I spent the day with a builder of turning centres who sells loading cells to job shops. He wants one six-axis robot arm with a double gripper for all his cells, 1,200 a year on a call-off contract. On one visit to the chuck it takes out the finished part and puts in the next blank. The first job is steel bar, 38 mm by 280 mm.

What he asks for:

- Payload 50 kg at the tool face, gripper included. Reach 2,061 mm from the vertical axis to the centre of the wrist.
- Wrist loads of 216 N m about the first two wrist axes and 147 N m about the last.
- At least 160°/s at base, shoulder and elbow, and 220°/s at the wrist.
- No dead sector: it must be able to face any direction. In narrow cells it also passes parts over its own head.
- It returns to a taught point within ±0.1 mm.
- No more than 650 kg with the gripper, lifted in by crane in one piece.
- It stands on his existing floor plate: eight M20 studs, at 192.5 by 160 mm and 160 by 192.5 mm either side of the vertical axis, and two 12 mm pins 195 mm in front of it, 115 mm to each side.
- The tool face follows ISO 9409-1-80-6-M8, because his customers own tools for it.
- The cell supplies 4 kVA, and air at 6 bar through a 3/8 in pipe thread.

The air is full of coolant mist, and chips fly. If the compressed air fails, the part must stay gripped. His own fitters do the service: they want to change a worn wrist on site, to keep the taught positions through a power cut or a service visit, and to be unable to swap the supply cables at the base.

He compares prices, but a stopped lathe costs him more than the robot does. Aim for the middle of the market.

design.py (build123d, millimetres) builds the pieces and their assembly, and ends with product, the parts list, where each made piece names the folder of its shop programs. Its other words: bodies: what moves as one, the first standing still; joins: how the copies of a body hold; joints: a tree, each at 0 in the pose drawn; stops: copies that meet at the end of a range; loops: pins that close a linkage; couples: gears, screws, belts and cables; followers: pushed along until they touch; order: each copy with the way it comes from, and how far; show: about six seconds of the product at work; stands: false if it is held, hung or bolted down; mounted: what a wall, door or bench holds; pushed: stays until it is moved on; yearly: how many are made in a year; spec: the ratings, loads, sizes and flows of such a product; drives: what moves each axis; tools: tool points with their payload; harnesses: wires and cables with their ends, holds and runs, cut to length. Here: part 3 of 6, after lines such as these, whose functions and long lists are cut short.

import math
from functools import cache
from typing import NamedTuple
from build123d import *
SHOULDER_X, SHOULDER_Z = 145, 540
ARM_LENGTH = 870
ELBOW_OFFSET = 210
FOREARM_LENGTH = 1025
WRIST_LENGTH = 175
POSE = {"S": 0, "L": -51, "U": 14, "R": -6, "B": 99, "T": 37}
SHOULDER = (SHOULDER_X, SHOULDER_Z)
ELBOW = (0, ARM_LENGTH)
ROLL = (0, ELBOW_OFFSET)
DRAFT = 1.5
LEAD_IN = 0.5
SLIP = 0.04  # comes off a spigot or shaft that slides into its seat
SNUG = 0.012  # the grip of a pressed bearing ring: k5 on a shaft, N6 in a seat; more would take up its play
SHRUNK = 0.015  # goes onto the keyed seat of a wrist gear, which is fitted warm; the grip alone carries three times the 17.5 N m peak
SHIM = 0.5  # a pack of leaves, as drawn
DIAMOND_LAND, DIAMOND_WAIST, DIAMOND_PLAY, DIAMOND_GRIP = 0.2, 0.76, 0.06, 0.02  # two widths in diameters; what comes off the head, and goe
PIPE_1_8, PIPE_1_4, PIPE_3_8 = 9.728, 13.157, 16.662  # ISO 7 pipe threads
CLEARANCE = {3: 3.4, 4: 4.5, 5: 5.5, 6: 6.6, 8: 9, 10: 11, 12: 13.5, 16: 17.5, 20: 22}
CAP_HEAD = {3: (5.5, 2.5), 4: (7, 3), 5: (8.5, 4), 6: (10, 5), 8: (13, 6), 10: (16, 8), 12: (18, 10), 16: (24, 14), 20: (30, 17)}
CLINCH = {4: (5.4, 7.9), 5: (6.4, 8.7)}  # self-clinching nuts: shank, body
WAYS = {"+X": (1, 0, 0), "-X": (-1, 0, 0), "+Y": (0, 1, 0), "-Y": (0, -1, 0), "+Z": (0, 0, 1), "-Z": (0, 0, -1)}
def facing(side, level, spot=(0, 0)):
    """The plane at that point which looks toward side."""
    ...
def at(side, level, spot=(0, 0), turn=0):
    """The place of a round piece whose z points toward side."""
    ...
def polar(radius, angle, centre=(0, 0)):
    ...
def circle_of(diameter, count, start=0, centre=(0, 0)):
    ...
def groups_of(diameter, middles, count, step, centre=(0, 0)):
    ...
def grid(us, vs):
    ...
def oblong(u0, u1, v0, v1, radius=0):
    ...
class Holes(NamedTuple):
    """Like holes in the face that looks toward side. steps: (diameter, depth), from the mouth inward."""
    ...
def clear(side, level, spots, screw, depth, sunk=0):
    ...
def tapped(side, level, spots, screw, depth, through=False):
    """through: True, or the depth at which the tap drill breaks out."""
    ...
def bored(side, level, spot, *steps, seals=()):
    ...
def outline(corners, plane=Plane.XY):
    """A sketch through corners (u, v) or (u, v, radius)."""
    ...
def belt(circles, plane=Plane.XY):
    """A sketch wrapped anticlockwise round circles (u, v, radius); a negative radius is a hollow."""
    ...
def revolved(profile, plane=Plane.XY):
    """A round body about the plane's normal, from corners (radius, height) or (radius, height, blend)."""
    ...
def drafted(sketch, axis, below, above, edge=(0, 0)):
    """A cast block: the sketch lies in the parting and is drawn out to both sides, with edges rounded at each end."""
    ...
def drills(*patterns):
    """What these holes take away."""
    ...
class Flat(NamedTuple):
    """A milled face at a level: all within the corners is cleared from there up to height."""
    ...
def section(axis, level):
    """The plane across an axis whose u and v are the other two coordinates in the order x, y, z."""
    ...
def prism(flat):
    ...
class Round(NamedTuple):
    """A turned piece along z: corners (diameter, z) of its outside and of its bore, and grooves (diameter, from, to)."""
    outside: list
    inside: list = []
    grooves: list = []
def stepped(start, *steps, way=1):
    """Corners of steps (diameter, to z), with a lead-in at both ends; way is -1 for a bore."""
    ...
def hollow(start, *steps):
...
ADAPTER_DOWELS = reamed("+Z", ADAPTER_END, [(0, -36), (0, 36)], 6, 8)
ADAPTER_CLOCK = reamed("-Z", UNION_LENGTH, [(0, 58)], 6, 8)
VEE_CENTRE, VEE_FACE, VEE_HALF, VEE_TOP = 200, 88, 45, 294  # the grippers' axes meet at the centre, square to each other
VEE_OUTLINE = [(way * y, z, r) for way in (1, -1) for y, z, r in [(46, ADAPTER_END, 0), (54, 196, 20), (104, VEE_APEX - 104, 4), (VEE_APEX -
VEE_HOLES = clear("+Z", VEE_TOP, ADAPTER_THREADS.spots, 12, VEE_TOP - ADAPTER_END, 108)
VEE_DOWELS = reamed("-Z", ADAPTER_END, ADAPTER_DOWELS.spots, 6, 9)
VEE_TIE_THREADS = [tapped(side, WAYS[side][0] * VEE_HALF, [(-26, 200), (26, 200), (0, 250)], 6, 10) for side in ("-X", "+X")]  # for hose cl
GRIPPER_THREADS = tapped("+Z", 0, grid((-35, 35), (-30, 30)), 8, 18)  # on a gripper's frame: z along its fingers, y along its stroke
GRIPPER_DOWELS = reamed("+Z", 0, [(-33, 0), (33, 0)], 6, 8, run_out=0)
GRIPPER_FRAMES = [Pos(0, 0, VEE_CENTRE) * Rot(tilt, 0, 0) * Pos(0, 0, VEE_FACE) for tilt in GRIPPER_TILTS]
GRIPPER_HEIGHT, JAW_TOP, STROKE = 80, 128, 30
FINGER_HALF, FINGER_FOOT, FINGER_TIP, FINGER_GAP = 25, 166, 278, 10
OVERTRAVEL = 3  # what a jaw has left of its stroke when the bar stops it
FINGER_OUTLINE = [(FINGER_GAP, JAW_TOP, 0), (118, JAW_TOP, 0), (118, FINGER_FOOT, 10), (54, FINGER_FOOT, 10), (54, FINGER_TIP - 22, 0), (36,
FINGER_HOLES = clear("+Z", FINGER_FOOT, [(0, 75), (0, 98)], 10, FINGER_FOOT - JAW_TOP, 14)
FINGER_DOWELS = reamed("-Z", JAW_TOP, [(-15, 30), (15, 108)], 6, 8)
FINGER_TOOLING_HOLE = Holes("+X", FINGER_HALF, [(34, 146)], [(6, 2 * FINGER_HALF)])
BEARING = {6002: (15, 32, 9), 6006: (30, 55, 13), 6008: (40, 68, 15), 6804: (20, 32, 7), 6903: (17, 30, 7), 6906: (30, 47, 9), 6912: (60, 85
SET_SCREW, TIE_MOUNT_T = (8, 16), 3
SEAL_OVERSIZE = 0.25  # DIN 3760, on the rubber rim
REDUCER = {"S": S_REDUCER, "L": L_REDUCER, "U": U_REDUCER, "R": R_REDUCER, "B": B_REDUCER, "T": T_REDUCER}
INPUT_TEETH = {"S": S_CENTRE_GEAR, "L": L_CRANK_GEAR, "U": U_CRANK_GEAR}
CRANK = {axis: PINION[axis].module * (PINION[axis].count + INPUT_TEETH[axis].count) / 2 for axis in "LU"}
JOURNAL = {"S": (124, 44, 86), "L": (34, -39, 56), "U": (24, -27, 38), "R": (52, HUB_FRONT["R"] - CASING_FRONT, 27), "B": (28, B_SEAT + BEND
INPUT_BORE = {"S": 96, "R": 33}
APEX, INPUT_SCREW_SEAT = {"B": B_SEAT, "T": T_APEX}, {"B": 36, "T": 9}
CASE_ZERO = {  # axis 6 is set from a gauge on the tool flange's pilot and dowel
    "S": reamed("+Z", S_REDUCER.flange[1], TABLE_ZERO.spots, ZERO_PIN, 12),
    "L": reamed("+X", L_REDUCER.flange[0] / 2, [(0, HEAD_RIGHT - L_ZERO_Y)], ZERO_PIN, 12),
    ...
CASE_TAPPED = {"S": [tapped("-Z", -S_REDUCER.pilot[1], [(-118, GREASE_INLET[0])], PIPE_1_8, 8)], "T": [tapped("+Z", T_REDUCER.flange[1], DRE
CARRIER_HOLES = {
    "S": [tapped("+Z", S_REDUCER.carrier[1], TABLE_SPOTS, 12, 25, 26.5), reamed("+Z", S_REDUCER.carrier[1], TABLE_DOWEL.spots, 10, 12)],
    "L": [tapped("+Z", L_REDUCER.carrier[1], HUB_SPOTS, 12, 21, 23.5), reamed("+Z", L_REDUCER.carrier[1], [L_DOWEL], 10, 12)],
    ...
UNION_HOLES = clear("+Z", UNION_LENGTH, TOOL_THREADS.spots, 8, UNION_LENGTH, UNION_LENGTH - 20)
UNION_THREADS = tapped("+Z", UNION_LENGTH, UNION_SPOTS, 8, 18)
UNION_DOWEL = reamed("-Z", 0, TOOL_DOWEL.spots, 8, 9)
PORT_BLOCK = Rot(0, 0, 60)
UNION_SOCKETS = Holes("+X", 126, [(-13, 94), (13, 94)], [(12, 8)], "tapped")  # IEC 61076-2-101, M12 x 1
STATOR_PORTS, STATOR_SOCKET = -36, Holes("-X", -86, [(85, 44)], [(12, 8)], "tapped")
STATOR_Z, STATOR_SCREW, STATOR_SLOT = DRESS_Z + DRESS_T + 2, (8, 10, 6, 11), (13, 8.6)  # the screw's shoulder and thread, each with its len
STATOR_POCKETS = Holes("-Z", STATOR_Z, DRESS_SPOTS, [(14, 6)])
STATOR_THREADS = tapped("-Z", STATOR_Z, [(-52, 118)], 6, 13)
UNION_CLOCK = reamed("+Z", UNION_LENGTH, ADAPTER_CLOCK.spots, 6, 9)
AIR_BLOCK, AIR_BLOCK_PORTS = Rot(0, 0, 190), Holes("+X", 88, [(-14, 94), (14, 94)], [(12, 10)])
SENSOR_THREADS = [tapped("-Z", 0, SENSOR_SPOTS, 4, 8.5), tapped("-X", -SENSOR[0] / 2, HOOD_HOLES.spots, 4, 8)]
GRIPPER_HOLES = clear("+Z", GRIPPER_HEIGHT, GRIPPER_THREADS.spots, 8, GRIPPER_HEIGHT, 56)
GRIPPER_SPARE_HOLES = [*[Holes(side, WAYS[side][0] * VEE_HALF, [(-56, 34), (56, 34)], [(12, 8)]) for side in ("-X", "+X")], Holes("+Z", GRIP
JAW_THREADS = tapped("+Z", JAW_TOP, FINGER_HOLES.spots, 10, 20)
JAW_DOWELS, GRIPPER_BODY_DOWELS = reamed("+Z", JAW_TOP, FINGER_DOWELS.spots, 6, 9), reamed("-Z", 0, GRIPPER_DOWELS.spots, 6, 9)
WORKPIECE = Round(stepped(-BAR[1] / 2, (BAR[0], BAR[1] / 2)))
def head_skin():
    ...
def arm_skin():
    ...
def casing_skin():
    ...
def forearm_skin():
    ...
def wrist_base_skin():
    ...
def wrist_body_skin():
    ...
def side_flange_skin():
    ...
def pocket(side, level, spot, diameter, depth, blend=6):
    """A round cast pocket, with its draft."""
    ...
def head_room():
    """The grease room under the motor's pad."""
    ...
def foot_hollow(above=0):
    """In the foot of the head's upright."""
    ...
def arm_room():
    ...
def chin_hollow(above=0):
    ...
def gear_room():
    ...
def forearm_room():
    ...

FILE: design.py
def make_turning_head():
    with BuildPart() as head:
        add(head_skin())
        add(pocket("-Y", HEAD_RIGHT, SHOULDER, *L_GEAR_ROOM, 4), mode=Mode.SUBTRACT)
        add([head_room(), foot_hollow()], mode=Mode.SUBTRACT)
        add([prism(flat) for flat in (S_PAD_FACE, TRAY_FLAT, CLIP_FLAT, HORN_FLAT)], mode=Mode.SUBTRACT)
        for seat in (TABLE_CAVITY, S_MOTOR_SEAT, L_SEAT, L_MOTOR_SEAT, L_POST_SEAT, S_DOG_SEAT):
            add(drills(seat), mode=Mode.SUBTRACT)
        add(drills(TABLE_HOLES, TABLE_DOWEL, TABLE_ZERO, HORN_DOWELS, S_MOTOR_THREADS, L_THREADS, L_MOTOR_THREADS, L_GREASE, S_GREASE, GUARD_THREADS, HORN_THREADS, TRAY_THREADS, CROWN_EYE, CLIP_THREAD, *STOP_SET_THREADS), mode=Mode.SUBTRACT)
    return head.part


def screw_pockets(above=0):
    """In the arm's upper hub."""
    plans = [[(*polar(radius, angle + turn, ELBOW), size) for radius, turn, size in ((82, -25.5, 15), (74, 0, 28), (82, 25.5, 15), (60, 11, 15), (60, -11, 15))] for angle in POCKET_ANGLES]
    return [drafted(belt(plan, section("Y", SHANK_OUTER - 1)), "Y", above, POCKET_Y - SHANK_OUTER + 1) for plan in plans]


@cache
def elbow_hub_room():
    """Three lobes between the screw pockets."""
    lobes = [(*polar(radius, angle + turn, ELBOW), size) for angle in POCKET_ANGLES for radius, turn, size in ((62, 0, -31), (69, 60, 23))]
    return drafted(belt(lobes, section("Y", U_FACE + 6)), "Y", 120, 0, (8, 0))


def grease_way(above=0):
    return drafted(outline(GREASE_WAY, section("Y", L_FACE)), "Y", 10, above, (3, 0))


def make_lower_arm():
    with BuildPart() as arm:
        add(arm_skin())
        add(screw_pockets(), mode=Mode.SUBTRACT)
        add([arm_room(), elbow_hub_room()], mode=Mode.SUBTRACT)
        add(drills(HUB_SEAT, ELBOW_SEAT, PAD_SEAT), mode=Mode.SUBTRACT)
        add([pocket("+Y", L_FACE, (0, 0), *HUB_POCKET), grease_way()], mode=Mode.SUBTRACT)
        add(drills(HUB_HOLES, HUB_GREASE, ELBOW_OUTER_HOLES, ELBOW_INNER_HOLES, ELBOW_GREASE, PAD_THREADS, POST_THREADS, CORE_COVER_THREADS, *ARM_DOWELS, *ARM_ZEROS, *ARM_EYES, *ARM_FIXINGS, *RIVET_HOLES), mode=Mode.SUBTRACT)
    return arm.part


def make_elbow_casing():
    with BuildPart() as casing:
        add(casing_skin())
        add([gear_room(), chin_hollow(), prism(VALVE_FACE)], mode=Mode.SUBTRACT)
        add(pocket("-Y", CASING_RIGHT, (0, 0), *U_GEAR_ROOM, 4), mode=Mode.SUBTRACT)
        add(drills(U_SEAT, U_MOTOR_SEAT, U_POST_SEAT, R_SEAT), mode=Mode.SUBTRACT)
        add(drills(U_POST_HOLE, U_THREADS, U_MOTOR_THREADS, U_GREASE, R_GREASE_INLET, GEAR_COVER_THREADS, CASING_DOWELS, R_THREADS, VALVE_THREADS), mode=Mode.SUBTRACT)
    return casing.part

def make_forearm():
    with BuildPart() as forearm:
        add(forearm_skin())
        add(forearm_room(), mode=Mode.SUBTRACT)
        add(drills(*FOREARM_SEATS, FOREARM_HOLES, FOREARM_DOWEL, FOREARM_ZERO, FOREARM_THREADS, BELL_DOWEL, BELL_DRAIN), mode=Mode.SUBTRACT)
        add([sleeve(BELL_GROOVE[0], 0, *BELL_GROOVE[1:], facing("+X", 0)), *drills(BELL_WEEP)], mode=Mode.SUBTRACT)
    return forearm.part


def make_wrist_base():
    with BuildPart() as base:
        add(wrist_base_skin())
        add(at("-X", NECK_BACK) * turned(Round(stepped(-2, (FOREARM_PILOT - SLIP, NECK_SPIGOT)))))
        add(sleeve(SEAL_RECESS[0], 0, SEAL_RECESS[1], BOSS_END, facing("+Y", 0)), mode=Mode.SUBTRACT)
        add(at("+Y", 0) * turned(Round(stepped(SEAL_RECESS[1] - 1, (BEARING[6912][0], BOSS_END)))))
        for bore in (NECK_BORE, B_SEAT_BORE, CROSS_BORE):
            add(drills(bore), mode=Mode.SUBTRACT)
        add(sleeve(NECK_GROOVE[0], 0, *NECK_GROOVE[1:], facing("-X", 0)), mode=Mode.SUBTRACT)
        add(sleeve(CROSS_GROOVE[0], 0, *CROSS_GROOVE[1:], facing("+Y", 0)), mode=Mode.SUBTRACT)
        add(drills(NECK_HOLES, NECK_DOWEL, B_THREADS, B_BLIND_THREADS, B_GREASE), mode=Mode.SUBTRACT)
    return base.part


def make_wrist_body():
    with BuildPart() as body:
        add(wrist_body_skin())
        add(prism(FOOT_FACE), mode=Mode.SUBTRACT)
        extrude(belt(GEAR_POCKET, section("Y", BOSS_END)), CASE_OUTER - BOSS_END, dir=WAYS["+Y"], mode=Mode.SUBTRACT)
        for bore in (T_SEAT_BORE, SWING_BORE, SECOND_BORE, IDLER_SEAT):
            add(drills(bore), mode=Mode.SUBTRACT)
        add(sleeve(CROSS_GROOVE[0], 0, *CROSS_GROOVE[1:], facing("+Y", 0, SECOND_SHAFT)), mode=Mode.SUBTRACT)
        add(drills(IDLER_THREAD, CASE_THREADS, T_THREADS, *T_GREASE, FOOT_THREADS, FOOT_DOWEL), mode=Mode.SUBTRACT)
    return body.part


def make_side_flange():
    with BuildPart() as flange:
        add(side_flange_skin())
        add(drills(SIDE_SEAT), mode=Mode.SUBTRACT)
        add(drills(SIDE_HOLES, SIDE_FOOT_HOLES, SIDE_DOWEL, SIDE_CARRIER_DOWEL, SIDE_ZERO, DRUM_THREADS), mode=Mode.SUBTRACT)
    return flange.part


# ---------------------------------------------------------------- milled pieces
def motor_plate_holes(servo, sizes):
    """The motor's pilot with the oil seal's seat behind it, and the holes for the motor's screws."""
    thickness, _, (shaft, seal, width) = sizes
    recess = servo.pilot[1] + 1
    return bored("-Z", 0, (0, 0), (servo.pilot[0], recess), (seal, recess + width + 2), (shaft + 6, thickness + 5), seals=[1])._replace(through=True), clear("-Z", 0, servo.spots(), servo.screw, thickness)


def flange_outline(servo):
    half = servo.square / 2
    return oblong(-half, half, -half, half, half / 5)


def motor_plate(servo, sizes):
    thickness, spigot, _ = sizes
    with BuildPart() as plate:
        add(drafted(outline(flange_outline(servo)), "Z", 0, thickness))
        add(turned(Round(stepped(1, (spigot - SLIP, thickness + 5)))))
        add(drills(*motor_plate_holes(servo, sizes)), mode=Mode.SUBTRACT)
    return plate.part


def make_main_motor_plate():
    return motor_plate(MAIN_SERVO, MAIN_PLATE)


def make_elbow_motor_plate():
    return motor_plate(ELBOW_SERVO, ELBOW_PLATE)


def make_gear_cover():
    with BuildPart() as cover:
        add(drafted(outline(GEAR_BOX, section("X", CASING_BACK)), "X", GEAR_COVER_T, 0))
        add(drills(WRIST_MOTOR_SEATS, TAIL_SEAT, TAIL_CAP_THREADS, GEAR_COVER_HOLES, GEAR_COVER_DOWELS, WRIST_MOTOR_THREADS, R_GREASE), mode=Mode.SUBTRACT)
    return cover.part


def make_tail_cap():
    with BuildPart() as cap:
        extrude(outline(TAIL_CAP), TAIL_CAP_T, dir=WAYS["-Z"])
        add(turned(Round(stepped(-1, TAIL_CAP_SPIGOT))))
        add(drills(TAIL_CAP_ROOM, TAIL_CAP_HOLES), mode=Mode.SUBTRACT)
    return cap.part


def make_gripper_bracket():
    with BuildPart() as bracket:
        extrude(outline(VEE_OUTLINE, Plane.YZ), VEE_HALF, both=True)
        add(drills(VEE_HOLES, VEE_DOWELS, *VEE_TIE_THREADS), mode=Mode.SUBTRACT)
        add([frame * cutter for frame in GRIPPER_FRAMES for cutter in drills(GRIPPER_THREADS, GRIPPER_DOWELS)], mode=Mode.SUBTRACT)
    return bracket.part


def make_finger():
    with BuildPart() as finger:
        extrude(outline(FINGER_OUTLINE, Plane.YZ), FINGER_HALF, both=True)
        add(drills(FINGER_HOLES, FINGER_DOWELS, FINGER_TOOLING_HOLE), mode=Mode.SUBTRACT)
    return finger.part


# ---------------------------------------------------------------- turned pieces
def drilled_round(blank, *patterns):
    with BuildPart() as piece:
        add(turned(blank))
        add(drills(*patterns), mode=Mode.SUBTRACT)
    return piece.part


def make_roll_flange():
    return drilled_round(ROLL_FLANGE, ROLL_HOLES, ROLL_THREADS, ROLL_DOWEL, ROLL_CARRIER_DOWEL, ROLL_ZERO)


def make_tool_flange():
    return drilled_round(TOOL_FLANGE, TOOL_PILOT, TOOL_THREADS, TOOL_DOWEL, TOOL_FLANGE_HOLES)


def make_drum_cover():
    return drilled_round(DRUM_COVER, DRUM_HOLES, DRUM_GREASE)


def make_tool_adapter():
    return drilled_round(ADAPTER, ADAPTER_HOLES, ADAPTER_THREADS, ADAPTER_DOWELS, ADAPTER_CLOCK)


def make_cable_tube():
    return turned(CABLE_TUBE)


def make_stop_collar():
    return turned(STOP_COLLAR)


def make_stop_pin():
    return turned(STOP_PIN)


def make_elbow_stop_pin():
    return drilled_round(ELBOW_STOP_PIN, ELBOW_STOP_THREAD)


def make_tie_post():
    return drilled_round(TIE_POST, TIE_POST_THREAD)


def make_balancer_pin():
    return drilled_round(BALANCER_PIN, PIN_HOLES, PIN_THREAD)


def make_bridge_post():
    return turned(BRIDGE_POST)


def make_valve_spacer():
    return turned(VALVE_SPACER)


def make_dress_spacer():
    return turned(DRESS_SPACER)


def make_idler_pin():
    return turned(IDLER_PIN)


def make_seal_collar():
    return turned(SEAL_COLLAR)


def make_drive_tube():
    with BuildPart() as tube:
        add(turned(DRIVE_TUBE))
        add([key_seat(WHEEL_KEY["B"]), *tooth_gaps(TUBE_SPLINE.teeth(*TUBE_TEETH))], mode=Mode.SUBTRACT)
    return tube.part


def make_inner_shaft():
    with BuildPart() as shaft:
        add(turned(INNER_SHAFT))
        add([key_seat(WHEEL_KEY["T"]), *drills(INNER_SHAFT_THREAD, INNER_SHAFT_HOLE)], mode=Mode.SUBTRACT)
    return shaft.part


def make_shaft_coupling():
    with BuildPart() as coupling:
        add(turned(COUPLING))
        add([*spline_ways(SHAFT_SPLINE, *COUPLING_WAYS), *drills(COUPLING_HOLE)], mode=Mode.SUBTRACT)
    return coupling.part


# ---------------------------------------------------------------- gears
def spur_gear(blank, teeth, key=None, keyway_end=None):
    with BuildPart() as gear:
        add(turned(blank))
        add(tooth_gaps(teeth), mode=Mode.SUBTRACT)
        if key:
            add(keyway(key, blank.inside[0][1], keyway_end or blank.inside[-1][1]), mode=Mode.SUBTRACT)
    return gear.part


def motor_gear(axis):
    diameter, start, end = PINION_RELIEF[axis]
    with BuildPart() as gear:
        add(spur_gear(PINION_BLANK[axis], PINION[axis], SERVO[axis].key, (start + end) / 2))
        add(sleeve(diameter, 0, start, end), mode=Mode.SUBTRACT)
    return gear.part


def make_turn_input_gear():
    return motor_gear("S")


def make_shoulder_input_gear():
    return motor_gear("L")


def make_elbow_input_gear():
    return motor_gear("U")


def make_roll_pinion():
    return motor_gear("R")


def make_bend_pinion():
    return motor_gear("B")


def make_twist_pinion():
    return motor_gear("T")


def wrist_wheel(axis):
    with BuildPart() as wheel:
        add(spur_gear(WHEEL_BLANK[axis], WHEEL, WHEEL_KEY[axis]))
        add(drills(PULLER_THREADS), mode=Mode.SUBTRACT)
    return wheel.part


def make_roll_gear():
    return wrist_wheel("R")


def make_bend_gear():
    return wrist_wheel("B")


def make_twist_gear():
    return wrist_wheel("T")


def make_cross_gear():
    return spur_gear(CROSS_GEAR_BLANK, CROSS_GEAR, CROSS_KEY)


def make_idler_gear():
    return spur_gear(IDLER_BLANK, CROSS_GEAR)


def bevel_gear(blank, bevel, key_room):
    with BuildPart() as gear:
        add(turned(blank))
        add(bevel_gaps(bevel), mode=Mode.SUBTRACT)
        add(key_room, mode=Mode.SUBTRACT)
    return gear.part


def make_sleeve_bevel_gear():
    return bevel_gear(BEND_PINION, BEND_BEVEL, spline_ways(TUBE_SPLINE, *SLEEVE_WAYS))


def make_bend_bevel_gear():
    return bevel_gear(BEND_WHEEL, BEND_BEVEL, [key_seat(SHANK_KEY["B"]), *drills(SHANK_THREAD["B"])])


def make_twist_input_gear():
    return bevel_gear(TWIST_WHEEL, TWIST_BEVEL, [key_seat(SHANK_KEY["T"]), *drills(SHANK_THREAD["T"])])


def make_twist_bevel_gear():
    return bevel_gear(SMALL_BEVEL, TWIST_BEVEL, tooth_gaps(SHAFT_SPLINE.teeth(*STUB_TEETH)))


def make_bevel_gear_shaft():
    return bevel_gear(CROSS_SHAFT, TWIST_BEVEL, [key_seat(CROSS_KEY), *drills(CROSS_THREAD)])


# ---------------------------------------------------------------- sheet metal
def make_stop_lever():
    """The buffer meets one flank while the other lies on a cheek of the base."""
    with BuildPart() as lever:
        with BuildSketch():
            add(belt([(0, 0, STOP_HUB - SLIP / 2), (STOP_LENGTH, 0, STOP_TIP - SLIP / 2)]))
            Circle(STOP_JOURNAL / 2 + 0.3, mode=Mode.SUBTRACT)
        extrude(amount=STOP_T)
    return lever.part


def make_balancer_bracket():
    with BuildPart() as bracket:
        extrude(belt(BALANCER_BRACKET, section("Y", HORN_END)), BALANCER_BRACKET_T, dir=WAYS["-Y"])
        add(drills(LOWER_PIN_SEAT, LOWER_PIN_THREADS, *HORN_HOLES), mode=Mode.SUBTRACT)
    return bracket.part


def make_base_cover():
    with BuildPart() as cover:
        with BuildSketch(section("Z", BASE_LEDGE - BASE_COVER_T)):
            Circle(138.5)
            with Locations(*BASE_COVER_THREADS.spots):
                Circle(CLEARANCE[4] / 2, mode=Mode.SUBTRACT)
        extrude(amount=BASE_COVER_T)
    return cover.part


def make_connector_plate():
    with BuildPart() as plate:
        with BuildSketch(section("X", OUTSIDE)):
            with Locations((0, BOX_MIDDLE)):
                RectangleRounded(*SOCKET_PLATE)
            for name, y in SOCKET_Y.items():
                with Locations((y, BOX_MIDDLE)):
                    RectangleRounded(*SOCKET_CUT[name], 2, mode=Mode.SUBTRACT)
            with Locations(*TIE_POST_SPOTS):
                Circle(CLEARANCE[8] / 2, mode=Mode.SUBTRACT)
            with Locations(USER_SOCKET):
                Circle(13, mode=Mode.SUBTRACT)
            with Locations(AIR_INLET, GREASE_INLET):
                Circle(BULKHEAD_HOLE / 2, mode=Mode.SUBTRACT)
            with Locations(*BOX_THREADS.spots):
                Circle(CLEARANCE[5] / 2, mode=Mode.SUBTRACT)
        extrude(amount=SOCKET_PLATE_T)
        add(drills(PLATE_THREADS), mode=Mode.SUBTRACT)
    return plate.part


def make_battery_plate():
    with BuildPart() as plate:
        with BuildSketch():
            RectangleRounded(*BATTERY_PLATE)
            with Locations(*[(x - BATTERY_WINDOW[0], z - BATTERY_WINDOW[1]) for x, z in BATTERY_THREADS.spots]):
                Circle(CLEARANCE[5] / 2, mode=Mode.SUBTRACT)
        extrude(amount=-PLATE_T)
        add(drills(BATTERY_PLATE_THREADS), mode=Mode.SUBTRACT)
    return plate.part


def gasket(plate, middle, opening, threads):
    with BuildPart() as frame:
        with BuildSketch():
            RectangleRounded(*plate)
            add(outline([(u - middle[0], v - middle[1], radius) for u, v, radius in opening.corners]), mode=Mode.SUBTRACT)
            with Locations(*[(u - middle[0], v - middle[1]) for u, v in threads.spots]):
                Circle(CLEARANCE[5] / 2, mode=Mode.SUBTRACT)
        extrude(amount=GASKET_T)
    return frame.part


def make_connector_gasket():
    return gasket(SOCKET_PLATE, (0, BOX_MIDDLE), BOX_OPENING, BOX_THREADS)


def make_battery_gasket():
    return gasket(BATTERY_PLATE, BATTERY_WINDOW, BATTERY_OPENING, BATTERY_THREADS)


def make_tube_boot():
    """It closes the cable tube round both bundles, and turns with them; the slit that lets them in is glued shut, and left out"""
    rim = BOOT_BORE / 2
    with BuildPart() as boot:
        add(revolved([(0, 0), (rim, 0), (rim, -BOOT_SKIRT), (rim + BOOT_WALL, -BOOT_SKIRT), (rim + BOOT_WALL, BOOT_WALL, 2), (0, BOOT_WALL)]))
        with BuildSketch() as opening:
            for spot, diameter, lean, bearing in BOOT_WAYS:
                with Locations(spot):
                    Ellipse(diameter / 2, diameter / 2 / math.cos(math.radians(lean)), rotation=bearing)
            fillet(opening.vertices().sort_by_distance(opening.sketch.center())[:2], BOOT_WALL)
        extrude(amount=BOOT_WALL, mode=Mode.SUBTRACT)
    return boot.part


def make_battery_board():
    with BuildPart() as board:
        with BuildSketch():
            Rectangle(*BOARD[:2])
            with Locations(*BOARD_HOLES):
                Circle(1.6, mode=Mode.SUBTRACT)
        extrude(amount=BOARD[2])
    return board.part

def make_harness_plate():
    with BuildPart() as plate:
        with BuildSketch(section("Z", TRAY_FLAT.level)):
            add(outline(HARNESS_PLATE))
            with Locations(*TRAY_THREADS.spots):
                Circle(CLEARANCE[8] / 2, mode=Mode.SUBTRACT)
            with Locations(*circle_of(30, 2, HEAD_TIE_ANGLE + 90, HEAD_TIE)):  # for a cable tie
                SlotOverall(16, 6, rotation=HEAD_TIE_ANGLE, mode=Mode.SUBTRACT)
        extrude(amount=HARNESS_PLATE_T)
        add(drills(HARNESS_PLATE_THREADS), mode=Mode.SUBTRACT)
    return plate.part


def make_motor_guard():
    path = [(L_PAD, GUARD_TOP + 28), (L_PAD, GUARD_TOP), (GUARD_OUT - 62, GUARD_TOP), (GUARD_OUT, GUARD_TOP - 62), (GUARD_OUT, SHOULDER_Z - 90)]
    with BuildPart() as guard:
        extrude(folded(path, GUARD_T, section("X", SHOULDER_X)), GUARD_HALF, both=True)
        fillet(guard.edges().filter_by(Axis.Y).group_by(Axis.Z)[0] + guard.edges().filter_by(Axis.Y).group_by(Axis.Z)[-1], 8)
        add(drills(clear("+Y", L_PAD + GUARD_T, GUARD_THREADS.spots, 6, GUARD_T)), mode=Mode.SUBTRACT)
    return guard.part


def make_core_cover():
    with BuildPart() as cover:
        with BuildSketch():
            Circle(50)
            with Locations(*[(x - CORE_HOLE[0], z - CORE_HOLE[1]) for x, z in CORE_COVER_THREADS.spots]):
                Circle(CLEARANCE[4] / 2, mode=Mode.SUBTRACT)
        extrude(amount=PLATE_T)
    return cover.part


def make_bridge_bracket():
    with BuildPart() as bracket:
        with BuildSketch(section("Y", BRIDGE_Y + BRACKET_T)):
            add(belt([(*POSTS[0], 14), (*POSTS[1], 14), (50, 640, -32), (*POSTS[2], 14), (-50, 640, -32)]))
            with Locations(*POSTS):
                Circle(CLEARANCE[8] / 2, mode=Mode.SUBTRACT)
        extrude(amount=BRACKET_T)
        add(drills(BRACKET_THREADS), mode=Mode.SUBTRACT)
    return bracket.part


def make_cable_bridge():
    (low, high), half = BRIDGE_SPAN, BRIDGE_HALF
    with BuildPart() as bridge:
        extrude(folded([(half, BRIDGE_Y - 22), (half, BRIDGE_Y), (-half, BRIDGE_Y), (-half, BRIDGE_Y - 22)], BRIDGE_T, section("Z", low)), high - low, dir=WAYS["+Z"])
        add(drills(BRIDGE_NUTS, clear("+Y", BRIDGE_Y, BRACKET_THREADS.spots, 5, BRIDGE_T)), mode=Mode.SUBTRACT)
    return bridge.part


def make_saddle():
    """A strap over the harness, which runs along x."""
    half, foot = INSERT / 2, SADDLE_HALF + 6.5
    with BuildPart() as saddle:
        extrude(folded([(-foot, 0), (-half, 0), (-half, INSERT), (half, INSERT), (half, 0), (foot, 0)], SADDLE_T, Plane.YZ), SADDLE_WIDTH / 2, both=True)
        add(drills(SADDLE_HOLES), mode=Mode.SUBTRACT)
    return saddle.part


def make_valve_tray():
    """Walls and lips butt at the corners; the bend reliefs under them are filled with seam sealer."""
    (length, width, height), t = VALVE_BOX, VALVE_BOX_T
    relief, gap = 2 * t + 1, 0.8
    with BuildPart() as tray:
        extrude(folded([(-length / 2, height - 1), (-length / 2, 0), (length / 2, 0), (length / 2, height - 1)], t, Plane.XZ), width / 2 - relief, both=True)
        extrude(folded([(-width / 2, VALVE_LIP), (-width / 2, 0), (width / 2, 0), (width / 2, VALVE_LIP)], t, Plane.YZ), length / 2 - relief, both=True)
        for turn in (0, 180):
            add(Rot(0, 0, turn) * block(length / 2 - t, length / 2, gap - width / 2, width / 2 - gap, relief, height - gap))
            add(Rot(0, 0, turn) * block(t + gap - length / 2, length / 2 - t - gap, width / 2 - t, width / 2, relief, VALVE_LIP))
        add([sleeve(hole, 0, 0, length, facing(side, 0, GLAND)) for side, hole in (("+X", GLAND_HOLE), ("-X", GROMMET_HOLE))], mode=Mode.SUBTRACT)
        add(drills(VALVE_TRAY_HOLES, VALVE_TRAY_FIXINGS, *VALVE_LIP_NUTS), mode=Mode.SUBTRACT)
    return tray.part


def make_valve_plate():
    with BuildPart() as plate:
        with BuildSketch():
            add(outline(VALVE_PLATE))
            with Locations(*VALVE_TRAY_HOLES.spots):
                Circle(CLEARANCE[8] / 2, mode=Mode.SUBTRACT)
        extrude(amount=-VALVE_PLATE_T)
    return plate.part


def make_valve_cover():
    length, width, height = VALVE_BOX
    with BuildPart() as cover:
        extrude(folded([(-width / 2, 2), (-width / 2, height), (width / 2, height), (width / 2, 2)], VALVE_COVER_T, Plane.YZ), length / 2, both=True)
        add(drills(*VALVE_COVER_HOLES, VENT), mode=Mode.SUBTRACT)
    return cover.part


def make_gear_case_cover():
    with BuildPart() as cover:
        add(prism(Flat("+Y", CASE_OUTER, GEAR_CASE, CASE_COVER_T)))
        add(drills(clear("-Y", CASE_OUTER, CASE_THREADS.spots, 5, CASE_COVER_T), CASE_GREASE), mode=Mode.SUBTRACT)
    return cover.part


def make_dress_plate():
    arm = STATOR_THREADS.spots[0]
    with BuildPart() as plate:
        with BuildSketch(section("Z", DRESS_Z)) as plan:
            add(belt([(0, 0, 76), (HOLDER_AT[0] + 8, HOLDER_AT[1] - 36, 12), (HOLDER_AT[0] + 8, HOLDER_AT[1] + 36, 12), (HOLDER_AT[0] - 10, HOLDER_AT[1] + 36, 12), (10, 140, -40), (*arm, 14)]))
            add(belt([(0, 0, 60), (SENSOR_AT[0] - 4, SENSOR_AT[1] + 14, 11), (SENSOR_AT[0] - 4, SENSOR_AT[1] - 14, 11)]) & outline(oblong(-200, 0, SENSOR_AT[1] - 26, SENSOR_AT[1] + 26)))
            fillet(plan.vertices().sort_by_distance((-76, SENSOR_AT[1] + 26, 0))[0], 3)
            Circle(53, mode=Mode.SUBTRACT)
            with Locations(*DRESS_SPOTS):
                Circle(CLEARANCE[6] / 2, mode=Mode.SUBTRACT)
            with Locations(arm):
                SlotOverall(*STATOR_SLOT, rotation=math.degrees(math.atan2(arm[1], arm[0])), mode=Mode.SUBTRACT)
            with Locations(SENSOR_AT), Locations(*SENSOR_SPOTS):
                Circle(CLEARANCE[4] / 2, mode=Mode.SUBTRACT)
            with Locations((SENSOR_AT[0] - 14, SENSOR_AT[1])):  # for the sensor's lead
                SlotOverall(44, 14, mode=Mode.SUBTRACT)
        extrude(amount=DRESS_T)
        add(drills(HOLDER_THREADS), mode=Mode.SUBTRACT)
    return plate.part


def make_sensor_hood():
    """On the sensor's frame: z from the dress plate's front."""
    with BuildPart() as hood:
        extrude(folded([(30, -33), (-SENSOR[0] / 2, -33), (-SENSOR[0] / 2, 33), (30, 33)], HOOD_T, section("Z", -35)), 74, dir=WAYS["+Z"])
        add(drills(HOOD_HOLES), mode=Mode.SUBTRACT)
    return hood.part


# ---------------------------------------------------------------- bought: standard parts
@cache
def cap_screw(size, length, washer=None):
    """ISO 4762; washer: diameter and thickness of a captive one."""
    head, socket = CAP_HEAD[size]
    under = washer[1] if washer else 0
    collar = [(washer[0], 0), (washer[0], under)] if washer else []
    with BuildPart() as screw:
        add(turned(Round([(size - 1, -length), (size, 0.5 - length), (size, 0), *collar, (head, under), (head, under + 0.9 * size), (head - 0.2 * size, under + size)])))
        add(hexagon(socket, under + 0.45 * size, under + size), mode=Mode.SUBTRACT)
    return screw.part


def make_stop_set_screw():
    size, length = SET_SCREW
    with BuildPart() as screw:
        add(turned(Round([(5.5, -length), (size, 1.25 - length), (size, -LEAD_IN), (size - 2 * LEAD_IN, 0)])))
        add(hexagon(size / 2, -5, 0), mode=Mode.SUBTRACT)
    return screw.part


def make_stator_screw():
    shoulder, length, size, thread_length = STATOR_SCREW
    with BuildPart() as screw:
        add(turned(Round(stepped(-thread_length, (size, 0), (shoulder, length), (13, length + 5.5)))))
        add(hexagon(4, length + 2.2, length + 5.5), mode=Mode.SUBTRACT)
    return screw.part


def make_plate_rivet():
    return revolved([(0, -6), (1.2, -6), (1.5, -5), (1.5, 0), (2.6, 0), (2.6, 1.8, 1.6), (0, 1.8)])


@cache
def grease_nipple(size, flats):
    """DIN 71412 A"""
    with BuildPart() as nipple:
        add(turned(Round([(size - 1.2, -5.5), (size, -4.9), (size, 0), (6, 3), (4.9, 4.4), (4.9, 5.8), (6.5, 6.8), (6.5, 7.9), (3.2, 10.5)])))
        add(hexagon(flats, 0, 3), rotation=(0, 0, 30))
        add([sleeve(2.5, 0, -5.5, 3), sleeve(2, 0, 10, 10.5)], mode=Mode.SUBTRACT)
        with Locations((0, 0, 9.6)):
            Sphere(0.9)  # the ball that closes it
    return nipple.part


@cache
def grease_plug(size):
    length = 8 if size == PIPE_1_8 else 10
    with BuildPart() as plug:
        add(turned(Round(stepped(2 - length, (size, 2)))))
        add(hexagon(round(size / 2), -2, 2), mode=Mode.SUBTRACT)
    return plug.part


@cache
def dowel(diameter, length):
    return turned(Round(stepped(0, (diameter, length))))


@cache
def diamond_pin(diameter, length):
    """The round half is pressed in; the head bears on two lands, toward +y and -y."""
    land, waist, radius = DIAMOND_LAND * diameter / 2, DIAMOND_WAIST * diameter / 2, diameter / 2
    with BuildPart() as pin:
        add(turned(Round(stepped(0, (diameter + DIAMOND_GRIP, length / 2), (diameter - DIAMOND_PLAY, length)))))
        with BuildSketch(Plane.XY.offset(length / 2)):
            Circle(diameter)
            Polygon((waist, 0), (land, radius), (-land, radius), (-waist, 0), (-land, -radius), (land, -radius), mode=Mode.SUBTRACT)
        extrude(amount=length / 2, mode=Mode.SUBTRACT)
    return pin.part


@cache
def bearing_ring(number, outer):
    bore, outside, width = BEARING[number]
    race = bore + 0.32 * (outside - bore)
    rim, deep, play = outside - 0.3 * (outside - bore), 0.16 * (outside - bore), 0.02 * outer
    track = [(race + 5 * play, 0.3 * width + play), (race - deep + play, 0.3 * width + play), (race - deep + play, 0.7 * width - play), (race + 5 * play, 0.7 * width - play)]
    if outer:
        return turned(Round([(outside, 0), (outside, width)], [(rim, 0), (rim, 0.3), (track[0][0], 0.3), *track, (track[0][0], width - 0.3), (rim, width - 0.3), (rim, width)]))
    return turned(Round([(race, 0), *track, (race, width)], [(bore, 0), (bore, width)]))


@cache
def oil_seal(shaft, bore, width):
    """DIN 3760; the sprung lip is drawn as it sits on the shaft, and faces the grease at +z."""
    r, h = shaft / 2, (bore + SEAL_OVERSIZE - shaft) / 2
    corners = [(0.93, 0), (1, 0.1), (1, 0.9), (0.93, 1), (0.72, 1), (0.72, 0.28), (0.3, 0.28), (0.34, 0.9), (0.23, 0.95), (0, 0.72), (0.2, 0.28), (0.22, 0)]
    return revolved([(r + a * h, b * width) for a, b in corners])


def o_ring(bore):
    with BuildPart() as ring:
        Torus(bore / 2 - O_RING_GROOVE[0] + O_RING_CORD / 2, O_RING_CORD / 2)
    return ring.part


def make_spline_o_ring():
    with BuildPart() as ring:
        Torus(sum(SPLINE_RING) / 2, SPLINE_RING[1] / 2)
    return ring.part


@cache
def circlip(size):
    inside = size in BORE_CIRCLIP
    seat, thickness, width = BORE_CIRCLIP[size] if inside else CIRCLIP[size]
    middle = seat / 2 + (-width if inside else width) / 2
    with BuildPart() as ring:
        with BuildSketch():
            Circle(middle + width / 2)
            Circle(middle - width / 2, mode=Mode.SUBTRACT)
            with Locations((-middle, 0)):
                Rectangle(3 * width, width, mode=Mode.SUBTRACT)
            with Locations(*groups_of(2 * middle, [180], 2, math.degrees(2.2 * width / middle))):
                Circle(width / 4, mode=Mode.SUBTRACT)
        extrude(amount=thickness)
    return ring.part


@cache
def parallel_key(width, height, length):
    with BuildPart() as key:
        with BuildSketch():
            SlotOverall(length, width)
        extrude(amount=height)
    return key.part


def clinch_nut(size):
    shank, body = CLINCH[size]
    return turned(Round([(shank, -0.9), (shank, 0), (body, 0), (body, 2)], [(size, -0.9), (size, 2)]))


def lock_nut(size, flats):
    with BuildPart() as nut:
        add(hexagon(flats, 0, 5))
        add(sleeve(size, 0, 0, 5), mode=Mode.SUBTRACT)
    return nut.part


def shim_ring(bore):
    return sleeve(SHIM_RING[bore], bore + 0.1, 0, SHIM)


def make_stop_buffer():
    return sleeve(*BUFFER[:2], 0, BUFFER[2])


# ---------------------------------------------------------------- bought: motors and reducers
def rotor_outline(servo, play=0):
    """Encoder disc, brake disc, magnets and shaft; with play, the room that they turn in."""
    back, d, square = -servo.length, servo.key.shaft, servo.square
    steps = [(0.4 * square, back + 12, 1), (0.5 * d, back + 44, -1), (0.66 * square, back + 50, 1), (d, back + 68, -1), (0.5 * square, -servo.flange - 10, 1), (d, servo.shaft, 0)]
    return Round(stepped(back + 9 - play, *[(size + (0.1 if size == d and play else play), end + way * play) for size, end, way in steps]))


def shaft_thread(servo):
    return tapped("+Z", servo.shaft, [(0, 0)], servo.end_screw, 2.7 * servo.end_screw)


@cache
def servo_housing(servo):
    half, back, cap = servo.square / 2, -servo.length, 0.2 * servo.length
    body = [spot for angle in (0, 90, 180, 270) for spot in groups_of(2.12 * half, [angle], 2, 46)]
    with BuildPart() as motor:
        add(prism(Flat("-Z", 0, flange_outline(servo), servo.flange)))
        add(turned(Round(stepped(-1, servo.pilot))))
        add(prism(Flat("-Z", 0, [(x, y, 4) for x, y in body], servo.length - cap)))
        add(sleeve(3 * half, 1.9 * half, back + 66, back + 68), mode=Mode.SUBTRACT)  # seam between stator and brake
        add(revolved([(0, back), (0.54 * half, back, 5), (0.56 * half, back + cap), (0, back + cap)]))
        add(block(-13, 13, 0, half, -servo.flange - 46, -servo.flange - 22))  # rating plate
        for mouth, way, diameter in servo.sockets:
            socket = Plane(mouth, z_dir=way)
            depth = mouth[0] - 0.5 * half if way[0] else -mouth[2] - servo.length + cap
            add(socket.location * block(-diameter / 2 - 2, diameter / 2 + 2, -diameter / 2 - 2, diameter / 2 + 2, -depth, -8, 3))
            add(sleeve(diameter, 0, -8, 0, socket))
        add(turned(rotor_outline(servo, 0.6)), mode=Mode.SUBTRACT)
        add(drills(clear("+Z", 0, servo.spots(), servo.screw, servo.flange)), mode=Mode.SUBTRACT)
    return motor.part


@cache
def servo_rotor(servo):
    with BuildPart() as rotor:
        add(turned(rotor_outline(servo)))
        add([key_seat(servo.key), *drills(shaft_thread(servo))], mode=Mode.SUBTRACT)
    return rotor.part


def carrier_outline(reducer, play=0):
    """With play, the room for it in the case."""
    (pilot, depth), (body, front) = reducer.pilot, reducer.body
    quarter = (depth + front) / 4
    steps = [(0.81 * pilot + play / 4, quarter - depth - play), (0.91 * body + play, front - quarter + play), (0.84 * body + play / 4, front + 0.5)]
    return stepped(-depth, *steps, reducer.carrier)


def reducer_case(axis):
    """The pilots of case and carrier lie within h7."""
    reducer = REDUCER[axis]
    with BuildPart() as case:
        add(turned(Round(stepped(-reducer.pilot[1], (reducer.pilot[0] - SLIP, 0), reducer.flange, reducer.body))))
        add(turned(Round(carrier_outline(reducer, 0.2))), mode=Mode.SUBTRACT)
        add(drills(reducer.holes(), CASE_ZERO[axis], *CASE_TAPPED.get(axis, [])), mode=Mode.SUBTRACT)
        if axis in "LU":
            add(sleeve(reducer.flange[0], reducer.pilot[0] - 2 * O_RING_GROOVE[0], O_RING_Z - O_RING_GROOVE[1] / 2, O_RING_Z + O_RING_GROOVE[1] / 2), mode=Mode.SUBTRACT)
    return case.part


def reducer_carrier(axis):
    reducer = REDUCER[axis]
    with BuildPart() as carrier:
        add(turned(Round([(min(d, reducer.carrier[0] - SLIP) if z > reducer.body[1] else d, z) for d, z in carrier_outline(reducer)], hollow(-reducer.pilot[1], (reducer.bore, reducer.carrier[1])))))
        add(drills(*CARRIER_HOLES[axis]), mode=Mode.SUBTRACT)
        if axis in CRANK:
            add([Pos(*polar(CRANK[axis], angle)) * turned(Round(journal(axis, 0.2))) for angle in CRANK_ANGLES], mode=Mode.SUBTRACT)
        else:
            add(turned(Round(journal(axis, 0.2))), mode=Mode.SUBTRACT)
        if axis == "S":  # the cable tube's lower O-ring goes in here
            add(drills(bored("+Z", CABLE_TUBE_COLLAR[0] - BASE_TOP, (0, 0), (reducer.bore, 10), seals=[0])), mode=Mode.SUBTRACT)
    return carrier.part


def journal(axis, play=0):
    """What turns inside a carrier: a journal with its eccentric."""
    diameter, start, end = JOURNAL[axis]
    third = (end - start) / 3
    return stepped(start - 5 * play, (diameter + play / 4, start + third - play), (diameter + 6 + play, end - third + play), (diameter + play / 4, end + 5 * play))


def reducer_input(axis):
    """The centre gear of axis 1, a crankshaft of axis 2 or 3, or the input shaft of a wrist axis."""
    with BuildPart() as shaft:
        add(turned(Round(journal(axis))))
        if axis in INPUT_TEETH:
            teeth = INPUT_TEETH[axis]
            add(sleeve(teeth.tip, 0, teeth.start, teeth.end))
            add(tooth_gaps(teeth), mode=Mode.SUBTRACT)
        elif axis == "R":
            stub = Round(stepped(HUB_BACK[axis] - 4, (WHEEL_BORE[axis] + SHRUNK, HUB_FRONT[axis] + 1)), [], wheel_grooves(axis)[:1])
            add(Pos(0, 0, -CASING_FRONT) * (turned(stub) - key_seat(WHEEL_KEY[axis])))
        else:
            (_, start, end), key, floor = JOURNAL[axis], SHANK_KEY[axis], APEX[axis] + SHANK_END[axis] + 1
            add([keyway(key, start, floor), *drills(bored("-Z", start, (0, 0), (key.shaft, floor - start)))], mode=Mode.SUBTRACT)
            add(drills(clear("+Z", end, [(0, 0)], SHANK_THREAD[axis].steps[0][0], end - floor, end - INPUT_SCREW_SEAT[axis])), mode=Mode.SUBTRACT)
        if axis in INPUT_BORE:
            add(sleeve(INPUT_BORE[axis], 0, -100, 100), mode=Mode.SUBTRACT)
    return shaft.part


def balancer_eye():
    with BuildPart() as eye:
        add(sleeve(EYE[0], 0, -EYE[1] / 2, EYE[1] / 2, Plane.XZ))
        add(sleeve(12, 0, -6, 0, facing(EYE_GREASE.side, EYE_GREASE.level)))
    return eye.part


def eye_room():
    """The bearing's seat, its circlip's groove and the way for grease."""
    (_, seat, width), (groove_d, ring, _) = BEARING[22205], BORE_CIRCLIP[52]
    return [*drills(bored("-Y", -EYE[1] / 2, (0, 0), (seat - SNUG, (EYE[1] + width) / 2), (seat - 6, EYE[1])), EYE_GREASE), sleeve(groove_d, 0, 0, ring + 0.15, facing("-Y", -width / 2))]


def make_balancer_cylinder():
    """Along z from its eye, whose pin lies along y."""
    (diameter, length), rod, step = BALANCER_TUBE, BALANCER_ROD[0], BALANCER_STEP
    with BuildPart() as cylinder:
        add(balancer_eye())
        add(revolved([(0, 10), (14, 10), (15, 35), (22, 39), (diameter / 2, 50, 6), (diameter / 2, step), (diameter / 2 - 2, step + 2), (diameter / 2 - 2, step + 6), (diameter / 2 - 1, step + 8), (rod / 2 + 6, length), (0, length)]))
        add(at("-X", 3 - diameter / 2, (0, BALANCER_VALVE)) * hexagon(13, 0, 11))  # charging valve
        add([*eye_room(), sleeve(rod + 0.1, 0, 60, length)], mode=Mode.SUBTRACT)
        add(sleeve(rod + 6.1, 0, 60, length - 6), mode=Mode.SUBTRACT)
    return cylinder.part


def make_balancer_rod():
    diameter, length = BALANCER_ROD
    with BuildPart() as rod:
        add(balancer_eye())
        add(turned(Round(stepped(-length, (diameter + 6, 10 - length), (diameter, -10)))))
        add(eye_room(), mode=Mode.SUBTRACT)
    return rod.part


# ---------------------------------------------------------------- bought: electrics and pneumatics
def heavy_socket(name):
    """Heavy-duty bulkhead housing with its insert and locking lever."""
    (wide, long), ear = (size / 2 for size in SOCKET_CUT[name]), SOCKET_SCREWS[name][1] / 2
    with BuildPart() as socket:
        add(block(-21.5, 21.5, -ear - 5.5, ear + 5.5, 0, 4, 4))
        add(block(-21.5, 21.5, 5.5 - ear, ear - 5.5, 0, 28, 4))
        add(block(-18, 18, 9.5 - ear, ear - 9.5, 16, 28, 2), mode=Mode.SUBTRACT)
        add(block(0.5 - wide, wide - 0.5, 0.5 - long, long - 0.5, -12, 0, 2))
        add([block(way * 23.5 - 2, way * 23.5 + 2, 11 - long, long - 11, 10, 26, 1) for way in (-1, 1)])
        add(drills(clear("+Z", 4, SOCKET_SPOTS[name], 4, 4)), mode=Mode.SUBTRACT)
    return socket.part


def make_user_socket():
    with BuildPart() as socket:
        add(block(-19, 19, -19, 19, 0, 4, 4))
        add(turned(Round(stepped(-12, (25, 0), (27, 12), (31, 28)))))
        add(drills(clear("+Z", 4, circle_of(40, 4, 45), 4, 4)), mode=Mode.SUBTRACT)
    return socket.part


def bulkhead(port, bore):
    """G3/8 through the plate, with a pipe thread outside and a push-in collar inside."""
    with BuildPart() as fitting:
        add(hexagon(24, 0, 18))
        add(turned(Round(stepped(-22, (14, -11), (PIPE_3_8, 1)))))
        add([sleeve(bore, 0, -22, 6), sleeve(port, 0, 6, 18)], mode=Mode.SUBTRACT)
    return fitting.part


def make_air_inlet():
    return bulkhead(PIPE_3_8, 7)


def make_grease_inlet():
    return bulkhead(PIPE_1_4, 6)


def make_grease_union():
    with BuildPart() as union:
        add([turned(Round(stepped(-6, (PIPE_1_8, 2), (13.5, 21)))), hexagon(14, 2, 12)])
        add(sleeve(6, 0, -6, 21), mode=Mode.SUBTRACT)
    return union.part


def make_pipe_nut():
    return lock_nut(PIPE_3_8, 22)


def make_board_standoff():
    with BuildPart() as standoff:
        add(hexagon(5.5, 0, BOARD_STANDOFF))
        add(sleeve(3, 0, -PLATE_T, 0))
        add(sleeve(3, 0, 2, BOARD_STANDOFF), mode=Mode.SUBTRACT)
    return standoff.part


def make_battery_pack():
    with BuildPart() as pack:
        add(block(-16, 16, -27, 27, 0, 18, 3))
        add(block(-6, 6, -37, 37, 0, 3, 3))
        add(drills(clear("+Z", 3, BATTERY_EARS, 3, 3)), mode=Mode.SUBTRACT)
    return pack.part


def make_valve_terminal():
    with BuildPart() as terminal:
        add(block(-45, 45, -28, 28, 0, 8, 3))
        add(block(-30, 30, -28, 28, 0, 36, 2))
        add([block(x - 6, x + 6, -26, 26, 36, 50, 1) for x in (-21, -7, 7, 21)])
        add(drills(clear("+Z", 8, TERMINAL_SPOTS, 5, 8)), mode=Mode.SUBTRACT)
    return terminal.part


def make_conduit_gland():
    with BuildPart() as gland:
        add(turned(Round(stepped(-9, (PG21, 0), (38, 12), (46, 34), (40, 40)), hollow(-9, (21, 8), (CONDUIT, 40)))))
        add(hexagon(42, 0, 7) - sleeve(30, 0, 0, 7))
    return gland.part


def make_gland_nut():
    return lock_nut(PG21, 36)


def make_cable_clip():
    """The cable runs along x."""
    with BuildPart() as clip:
        add([block(-8, 8, -8, CLIP_REACH, 0, 2, 4), sleeve(CLIP_BORE + 3.8, 0, -8, 8, facing("+X", 0, (CLIP_REACH, CLIP_BORE / 2 + 2)))])
        add([sleeve(CLIP_BORE, 0, -8, 8, facing("+X", 0, (CLIP_REACH, CLIP_BORE / 2 + 2))), sleeve(CLEARANCE[6], 0, 0, 2)], mode=Mode.SUBTRACT)
    return clip.part


def make_boot_clip():
    bore = BOOT_BORE + 2 * BOOT_WALL - 0.4
    with BuildPart() as clip:
        add([sleeve(bore + 1.6, 0, 0, BOOT_BAND), block(bore / 2 - 2, bore / 2 + 9, -10, 10, 0, BOOT_BAND, 2)])
        add(at("+Y", 10, (bore / 2 + 5, BOOT_BAND / 2)) * hexagon(7, 0, 7))
        add(sleeve(bore, 0, 0, BOOT_BAND), mode=Mode.SUBTRACT)
    return clip.part


def make_drain_plug():
    with BuildPart() as plug:
        add([turned(Round(stepped(-7, (PIPE_1_8, 1)))), hexagon(13, 0, 5)])
        add(sleeve(6, 0, -7, 3), mode=Mode.SUBTRACT)
    return plug.part


def make_tie_mount():
    with BuildPart() as mount:
        add([block(-7, 7, -7, 17, 0, TIE_MOUNT_T, 2), block(-7, 7, 9, 17, 0, 8, 2)])
        add(block(-3, 3, 9, 17, TIE_MOUNT_T, 5.5), mode=Mode.SUBTRACT)
        add(sleeve(CLEARANCE[6], 0, 0, TIE_MOUNT_T), mode=Mode.SUBTRACT)
    return mount.part


def make_rating_plate():
    """Drawn as it lies over the ridge of the arm's parting."""
    wide, high, thickness = RATING_PLATE
    fall = wide / 2 * math.tan(math.radians(DRAFT))
    with BuildPart() as plate:
        extrude(outline([(0, 0), (-fall, wide / 2), (thickness - fall, wide / 2), (thickness, 0), (thickness - fall, -wide / 2), (-fall, -wide / 2)]), high / 2, both=True)
        add(drills(clear("+X", 1, RIVET_SPOTS, 3, 3)), mode=Mode.SUBTRACT)
    return plate.part


def make_saddle_insert():
    """Its collars lie on both sides of the saddle, and its bore is flared; the slit is left out"""
    half, inner = INSERT / 2, SADDLE_WIDTH / 2
    with BuildPart() as insert:
        extrude(outline([(-half, 0), (half, 0), (half, INSERT, SADDLE_T), (-half, INSERT, SADDLE_T)], Plane.YZ), inner, both=True)
        add([prism(Flat(side, WAYS[side][0] * inner, oblong(-half - 2, half + 2, 0, INSERT + 2, 4), 3)) for side in ("-X", "+X")])
        add(revolved([(0, -inner - 3), (BUNDLE / 2 + 3, -inner - 3), (BUNDLE / 2, 3 - inner, 8), (BUNDLE / 2, inner - 3, 8), (BUNDLE / 2 + 3, inner + 3), (0, inner + 3)], facing("+X", 0, (0, half))), mode=Mode.SUBTRACT)
    return insert.part


def make_grommet():
    return turned(Round(stepped(-VALVE_BOX_T - 2, (GROMMET_HOLE + 3, -VALVE_BOX_T), (GROMMET_HOLE, 0), (GROMMET_HOLE + 6, 2.5)), hollow(-VALVE_BOX_T - 2, (23, 2.5))))


def make_tray_nut():
    """ISO 7040, M5, with its nylon insert."""
    with BuildPart() as nut:
        add([hexagon(8, 0, 4.7), turned(Round([(7.5, 4.7), (6.4, 6.2)]))])
        add(sleeve(5, 0, 0, 6.2), mode=Mode.SUBTRACT)
    return nut.part


def make_exhaust_silencer():
    return turned(Round(stepped(-8, (PIPE_3_8, 0), (38, 6), (34, 20), (22, 30)), hollow(-8, (8, 30))))


def make_exhaust_union():
    """It screws on the silencer and clamps the cover."""
    with BuildPart() as union:
        add([hexagon(22, 0, 11), turned(Round(stepped(10, (17, 26))))])
        add([sleeve(PIPE_3_8, 0, 0, 8), sleeve(7, 0, 8, 26)], mode=Mode.SUBTRACT)
    return union.part


def make_union_rotor():
    """The rotary union leads air and signals through axis 6."""
    with BuildPart() as rotor:
        add(turned(Round(stepped(-5, (50 - SLIP, 0), (100, 35), (106, 55), (100, 76), (138, UNION_LENGTH)), hollow(-5, (30, UNION_LENGTH - 5), (80, UNION_LENGTH)))))
        add(PORT_BLOCK * block(50, UNION_SOCKETS.level, -26, 26, 82, UNION_LENGTH - 2, 4))
        add(AIR_BLOCK * block(50, AIR_BLOCK_PORTS.level, -32, 32, 82, UNION_LENGTH - 2, 3))
        add([AIR_BLOCK * port for port in drills(AIR_BLOCK_PORTS)], mode=Mode.SUBTRACT)
        add(drills(UNION_HOLES, UNION_THREADS, UNION_DOWEL, UNION_CLOCK) + [PORT_BLOCK * socket for socket in drills(UNION_SOCKETS)], mode=Mode.SUBTRACT)
    return rotor.part


def make_union_stator():
    start = STATOR_Z
    with BuildPart() as stator:
        add(turned(Round(stepped(start, (152, 40), (146, 46), (152, 75)), hollow(start, (100.1, 34.8), (106.2, 55.2), (100.1, 75)))))
        add([block(STATOR_SOCKET.level, STATOR_PORTS, 52, 150, start, 72, 8), block(-110, -77, 118, 172, -22, 48, 12)])  # terminal block
        add([Rot(0, 0, angle) * at("+X", 70, (0, 58)) * hexagon(17, 0, 14) for angle in (155, 175, 235, 265, 295)])  # spare ports
        add(drills(STATOR_POCKETS, STATOR_THREADS, STATOR_SOCKET), mode=Mode.SUBTRACT)
    return stator.part


def make_conduit_holder():
    with BuildPart() as holder:
        add(block(-17, 17, -44, 44, 0, HOLDER_FOOT, 5))
        add(at("+X", 0, (0, HOLDER_HEIGHT)) * turned(Round(stepped(-17, (60, 17), (46, 30)))))
        add(sleeve(CONDUIT, 0, -17, 30, facing("+X", 0, (0, HOLDER_HEIGHT))), mode=Mode.SUBTRACT)
        add(drills(clear("+Z", HOLDER_FOOT, HOLDER_SPOTS, 5, HOLDER_FOOT)), mode=Mode.SUBTRACT)
    return holder.part


def make_distance_sensor():
    wide, long, high = SENSOR
    with BuildPart() as sensor:
        add(block(-wide / 2, wide / 2, -long / 2, long / 2, 0, high, 3))
        add(block(-11, 11, -20, 20, high - 1.5, high, 3), mode=Mode.SUBTRACT)  # window
        add(drills(*SENSOR_THREADS), mode=Mode.SUBTRACT)
    return sensor.part

def make_sensor_plug():
    """An angled M12 plug; its lead leaves along +y."""
    with BuildPart() as plug:
        add(turned(Round(stepped(-6, (12, 0), (15, 12), (18, 34)))))
        add(at("+Y", 0, (0, 25)) * turned(Round(stepped(0, (15, 22), (10, 30)))))
    return plug.part


def make_gripper_body():
    side = [(way * y, z) for way in (1, -1) for y, z in [(62, 0), (66, 4), (66, 22), (88, 44), (112, 44), (112, GRIPPER_HEIGHT)][::way]]
    with BuildPart() as body:
        extrude(outline(side, Plane.YZ), VEE_HALF, both=True)
        chamfer(body.faces().filter_by(Axis.X).edges(), 2)
        for way in (1, -1):  # the jaws' T-slots
            span = sorted((way * 4, way * (74 + STROKE)))
            add([block(-22.05, 22.05, *span, 51.95, 66.05), block(-15.05, 15.05, *span, 66, GRIPPER_HEIGHT)], mode=Mode.SUBTRACT)
            add([block(way * VEE_HALF - 4, way * VEE_HALF + 4, y - 3, y + 3, 0, 50) for y in (-14, 14)], mode=Mode.SUBTRACT)  # switch grooves
        add([revolved([(0, 28), (15, 28), (4, 74), (0, 74)], facing("+Z", 0, (math.copysign(VEE_HALF + 5, x), y))) for x, y in GRIPPER_THREADS.spots], mode=Mode.SUBTRACT)  # flutes over the screws
        add(block(-41, 41, -18, 18, GRIPPER_HEIGHT, GRIPPER_HEIGHT + 2, 3))  # cover over the wedge
        add([sleeve(7, 0, 2, 3.5, facing("+Z", GRIPPER_HEIGHT, spot)) for spot in grid((-34, 34), (-11, 11))])  # its screws
        add(drills(GRIPPER_HOLES, GRIPPER_BODY_DOWELS, *GRIPPER_SPARE_HOLES), mode=Mode.SUBTRACT)
    return body.part


def make_gripper_jaw():
    """Drawn shut, on the gripper's frame."""
    with BuildPart() as jaw:
        add([block(-22, 22, 4, 74, 52, 66), block(-15, 15, 4, 74, 66, GRIPPER_HEIGHT - 0.5), block(-15, 15, 20, 74, 66, GRIPPER_HEIGHT + 1)])
        add(block(-26, 26, 20, 135, GRIPPER_HEIGHT + 0.5, JAW_TOP, 3))
        add(drills(JAW_THREADS, JAW_DOWELS, Holes("+Y", 135, [(0, 110)], [(12, 12)]), Holes("-Y", 20, [(0, 110)], [(12, 12)])), mode=Mode.SUBTRACT)
    return jaw.part


def make_workpiece():
    return turned(WORKPIECE)


# ---------------------------------------------------------------- where everything lies
BASE = Location()
HEAD = BASE * Rot(0, 0, POSE["S"])
ARM = HEAD * Pos(SHOULDER_X, 0, SHOULDER_Z) * Rot(0, POSE["L"], 0)
CASING = ARM * Pos(0, 0, ARM_LENGTH) * Rot(0, POSE["U"], 0)
FOREARM = CASING * Pos(0, 0, ELBOW_OFFSET) * Rot(POSE["R"], 0, 0)
NECK = FOREARM * Pos(FOREARM_LENGTH, 0, 0)
WRIST = NECK * Rot(0, POSE["B"], 0)
DRESS = WRIST * at("+X", WRIST_LENGTH)
TOOL = DRESS * Rot(0, 0, POSE["T"])
VALVES = CASING * Pos(*VALVE_BOX_AT)
BATTERIES = BASE * at("-Y", BATTERY_Y + GASKET_FITTED, BATTERY_WINDOW)
TERMINAL = VALVES * Pos(*TERMINAL_AT, VALVE_BOX_T)
CLIP = HEAD * at("+Z", CLIP_FLAT.level + DRESS_SPACER_LENGTH, CLIP_THREAD.spots[0], 110)
STOP = BASE * Pos(*STOP_PIVOT, STOP_Z)
SENSOR_FRAME = DRESS * Pos(*SENSOR_AT, DRESS_Z + DRESS_T)
HOLDER = DRESS * Pos(*HOLDER_AT, DRESS_Z + DRESS_T)
GRIPPERS = [TOOL * frame for frame in GRIPPER_FRAMES]
JAW_OPEN = (STROKE, STROKE, OVERTRAVEL, OVERTRAVEL)
JAW_SHUT = (0, 0, OVERTRAVEL, OVERTRAVEL)
JAWS = [GRIPPERS[k // 2] * Rot(0, 0, 180 * k) * Pos(0, opening, 0) for k, opening in enumerate(JAW_OPEN)]

AXIS_NAME = {"S": "Turn", "L": "Shoulder", "U": "Elbow", "R": "Roll", "B": "Bend", "T": "Twist"}
LINKS = {"S": ("base", "head"), "L": ("head", "arm"), "U": ("arm", "casing"), "R": ("casing", "forearm"), "B": ("forearm", "wrist"), "T": ("wrist", "tool")}
CASE = {"S": BASE * at("+Z", BASE_TOP), "L": HEAD * at("-Y", HEAD_RIGHT, SHOULDER), "U": CASING * at("-Y", U_SEAT_Y), "R": CASING * at("+X", CASING_FRONT, ROLL), "B": NECK * at("-Y", B_SEAT), "T": WRIST * at("+X", T_SEAT)}
CARRIER = {"S": HEAD * at("+Z", BASE_TOP), "L": ARM * at("-Y", HEAD_RIGHT), "U": ARM * at("-Y", U_SEAT_Y, ELBOW), "R": FOREARM * at("+X", CASING_FRONT), "B": WRIST * at("-Y", B_SEAT), "T": TOOL * Pos(0, 0, T_SEAT - WRIST_LENGTH)}
MOTOR = {
    "S": HEAD * at("-Z", S_PAD + MAIN_PLATE[0], S_MOTOR, -90),
    "L": HEAD * at("-Y", L_PAD + MAIN_PLATE[0], SHOULDER, 180),
    "U": CASING * at("-Y", U_PAD + ELBOW_PLATE[0], turn=90),
    **{axis: CASING * at("+X", WRIST_MOTOR_X, spot, 90) for axis, spot in WRIST_MOTOR.items()},
}
MOTOR_LINK = {axis: "head" if axis in "SL" else "casing" for axis in MOTOR}
HALF_BEND, HALF_TWIST = 180 / BEND_BEVEL.count, 180 / TWIST_BEVEL.count
SHAFTS = FOREARM * at("+X", 0)  # tube and inner shaft, with their keys toward the left
ROTOR = {
    "S": MOTOR["S"] * Rot(0, 0, 90),
    **{axis: MOTOR[axis] * Rot(0, 0, turn) for axis, turn in (("L", 180 - POSE["L"]), ("U", POSE["U"] - 90))},
    **{axis: CASING * at("+X", WRIST_MOTOR_X, WRIST_MOTOR[axis], meshing(WHEEL, PINION[axis], angle, POSE["R"])) for axis, angle in WRIST_MOTOR_ANGLE.items()},
}
CRANKS = {axis: [CARRIER[axis] * Pos(*polar(CRANK[axis], angle)) * Rot(0, 0, meshing(PINION[axis], INPUT_TEETH[axis], angle)) for angle in CRANK_ANGLES] for axis in CRANK}
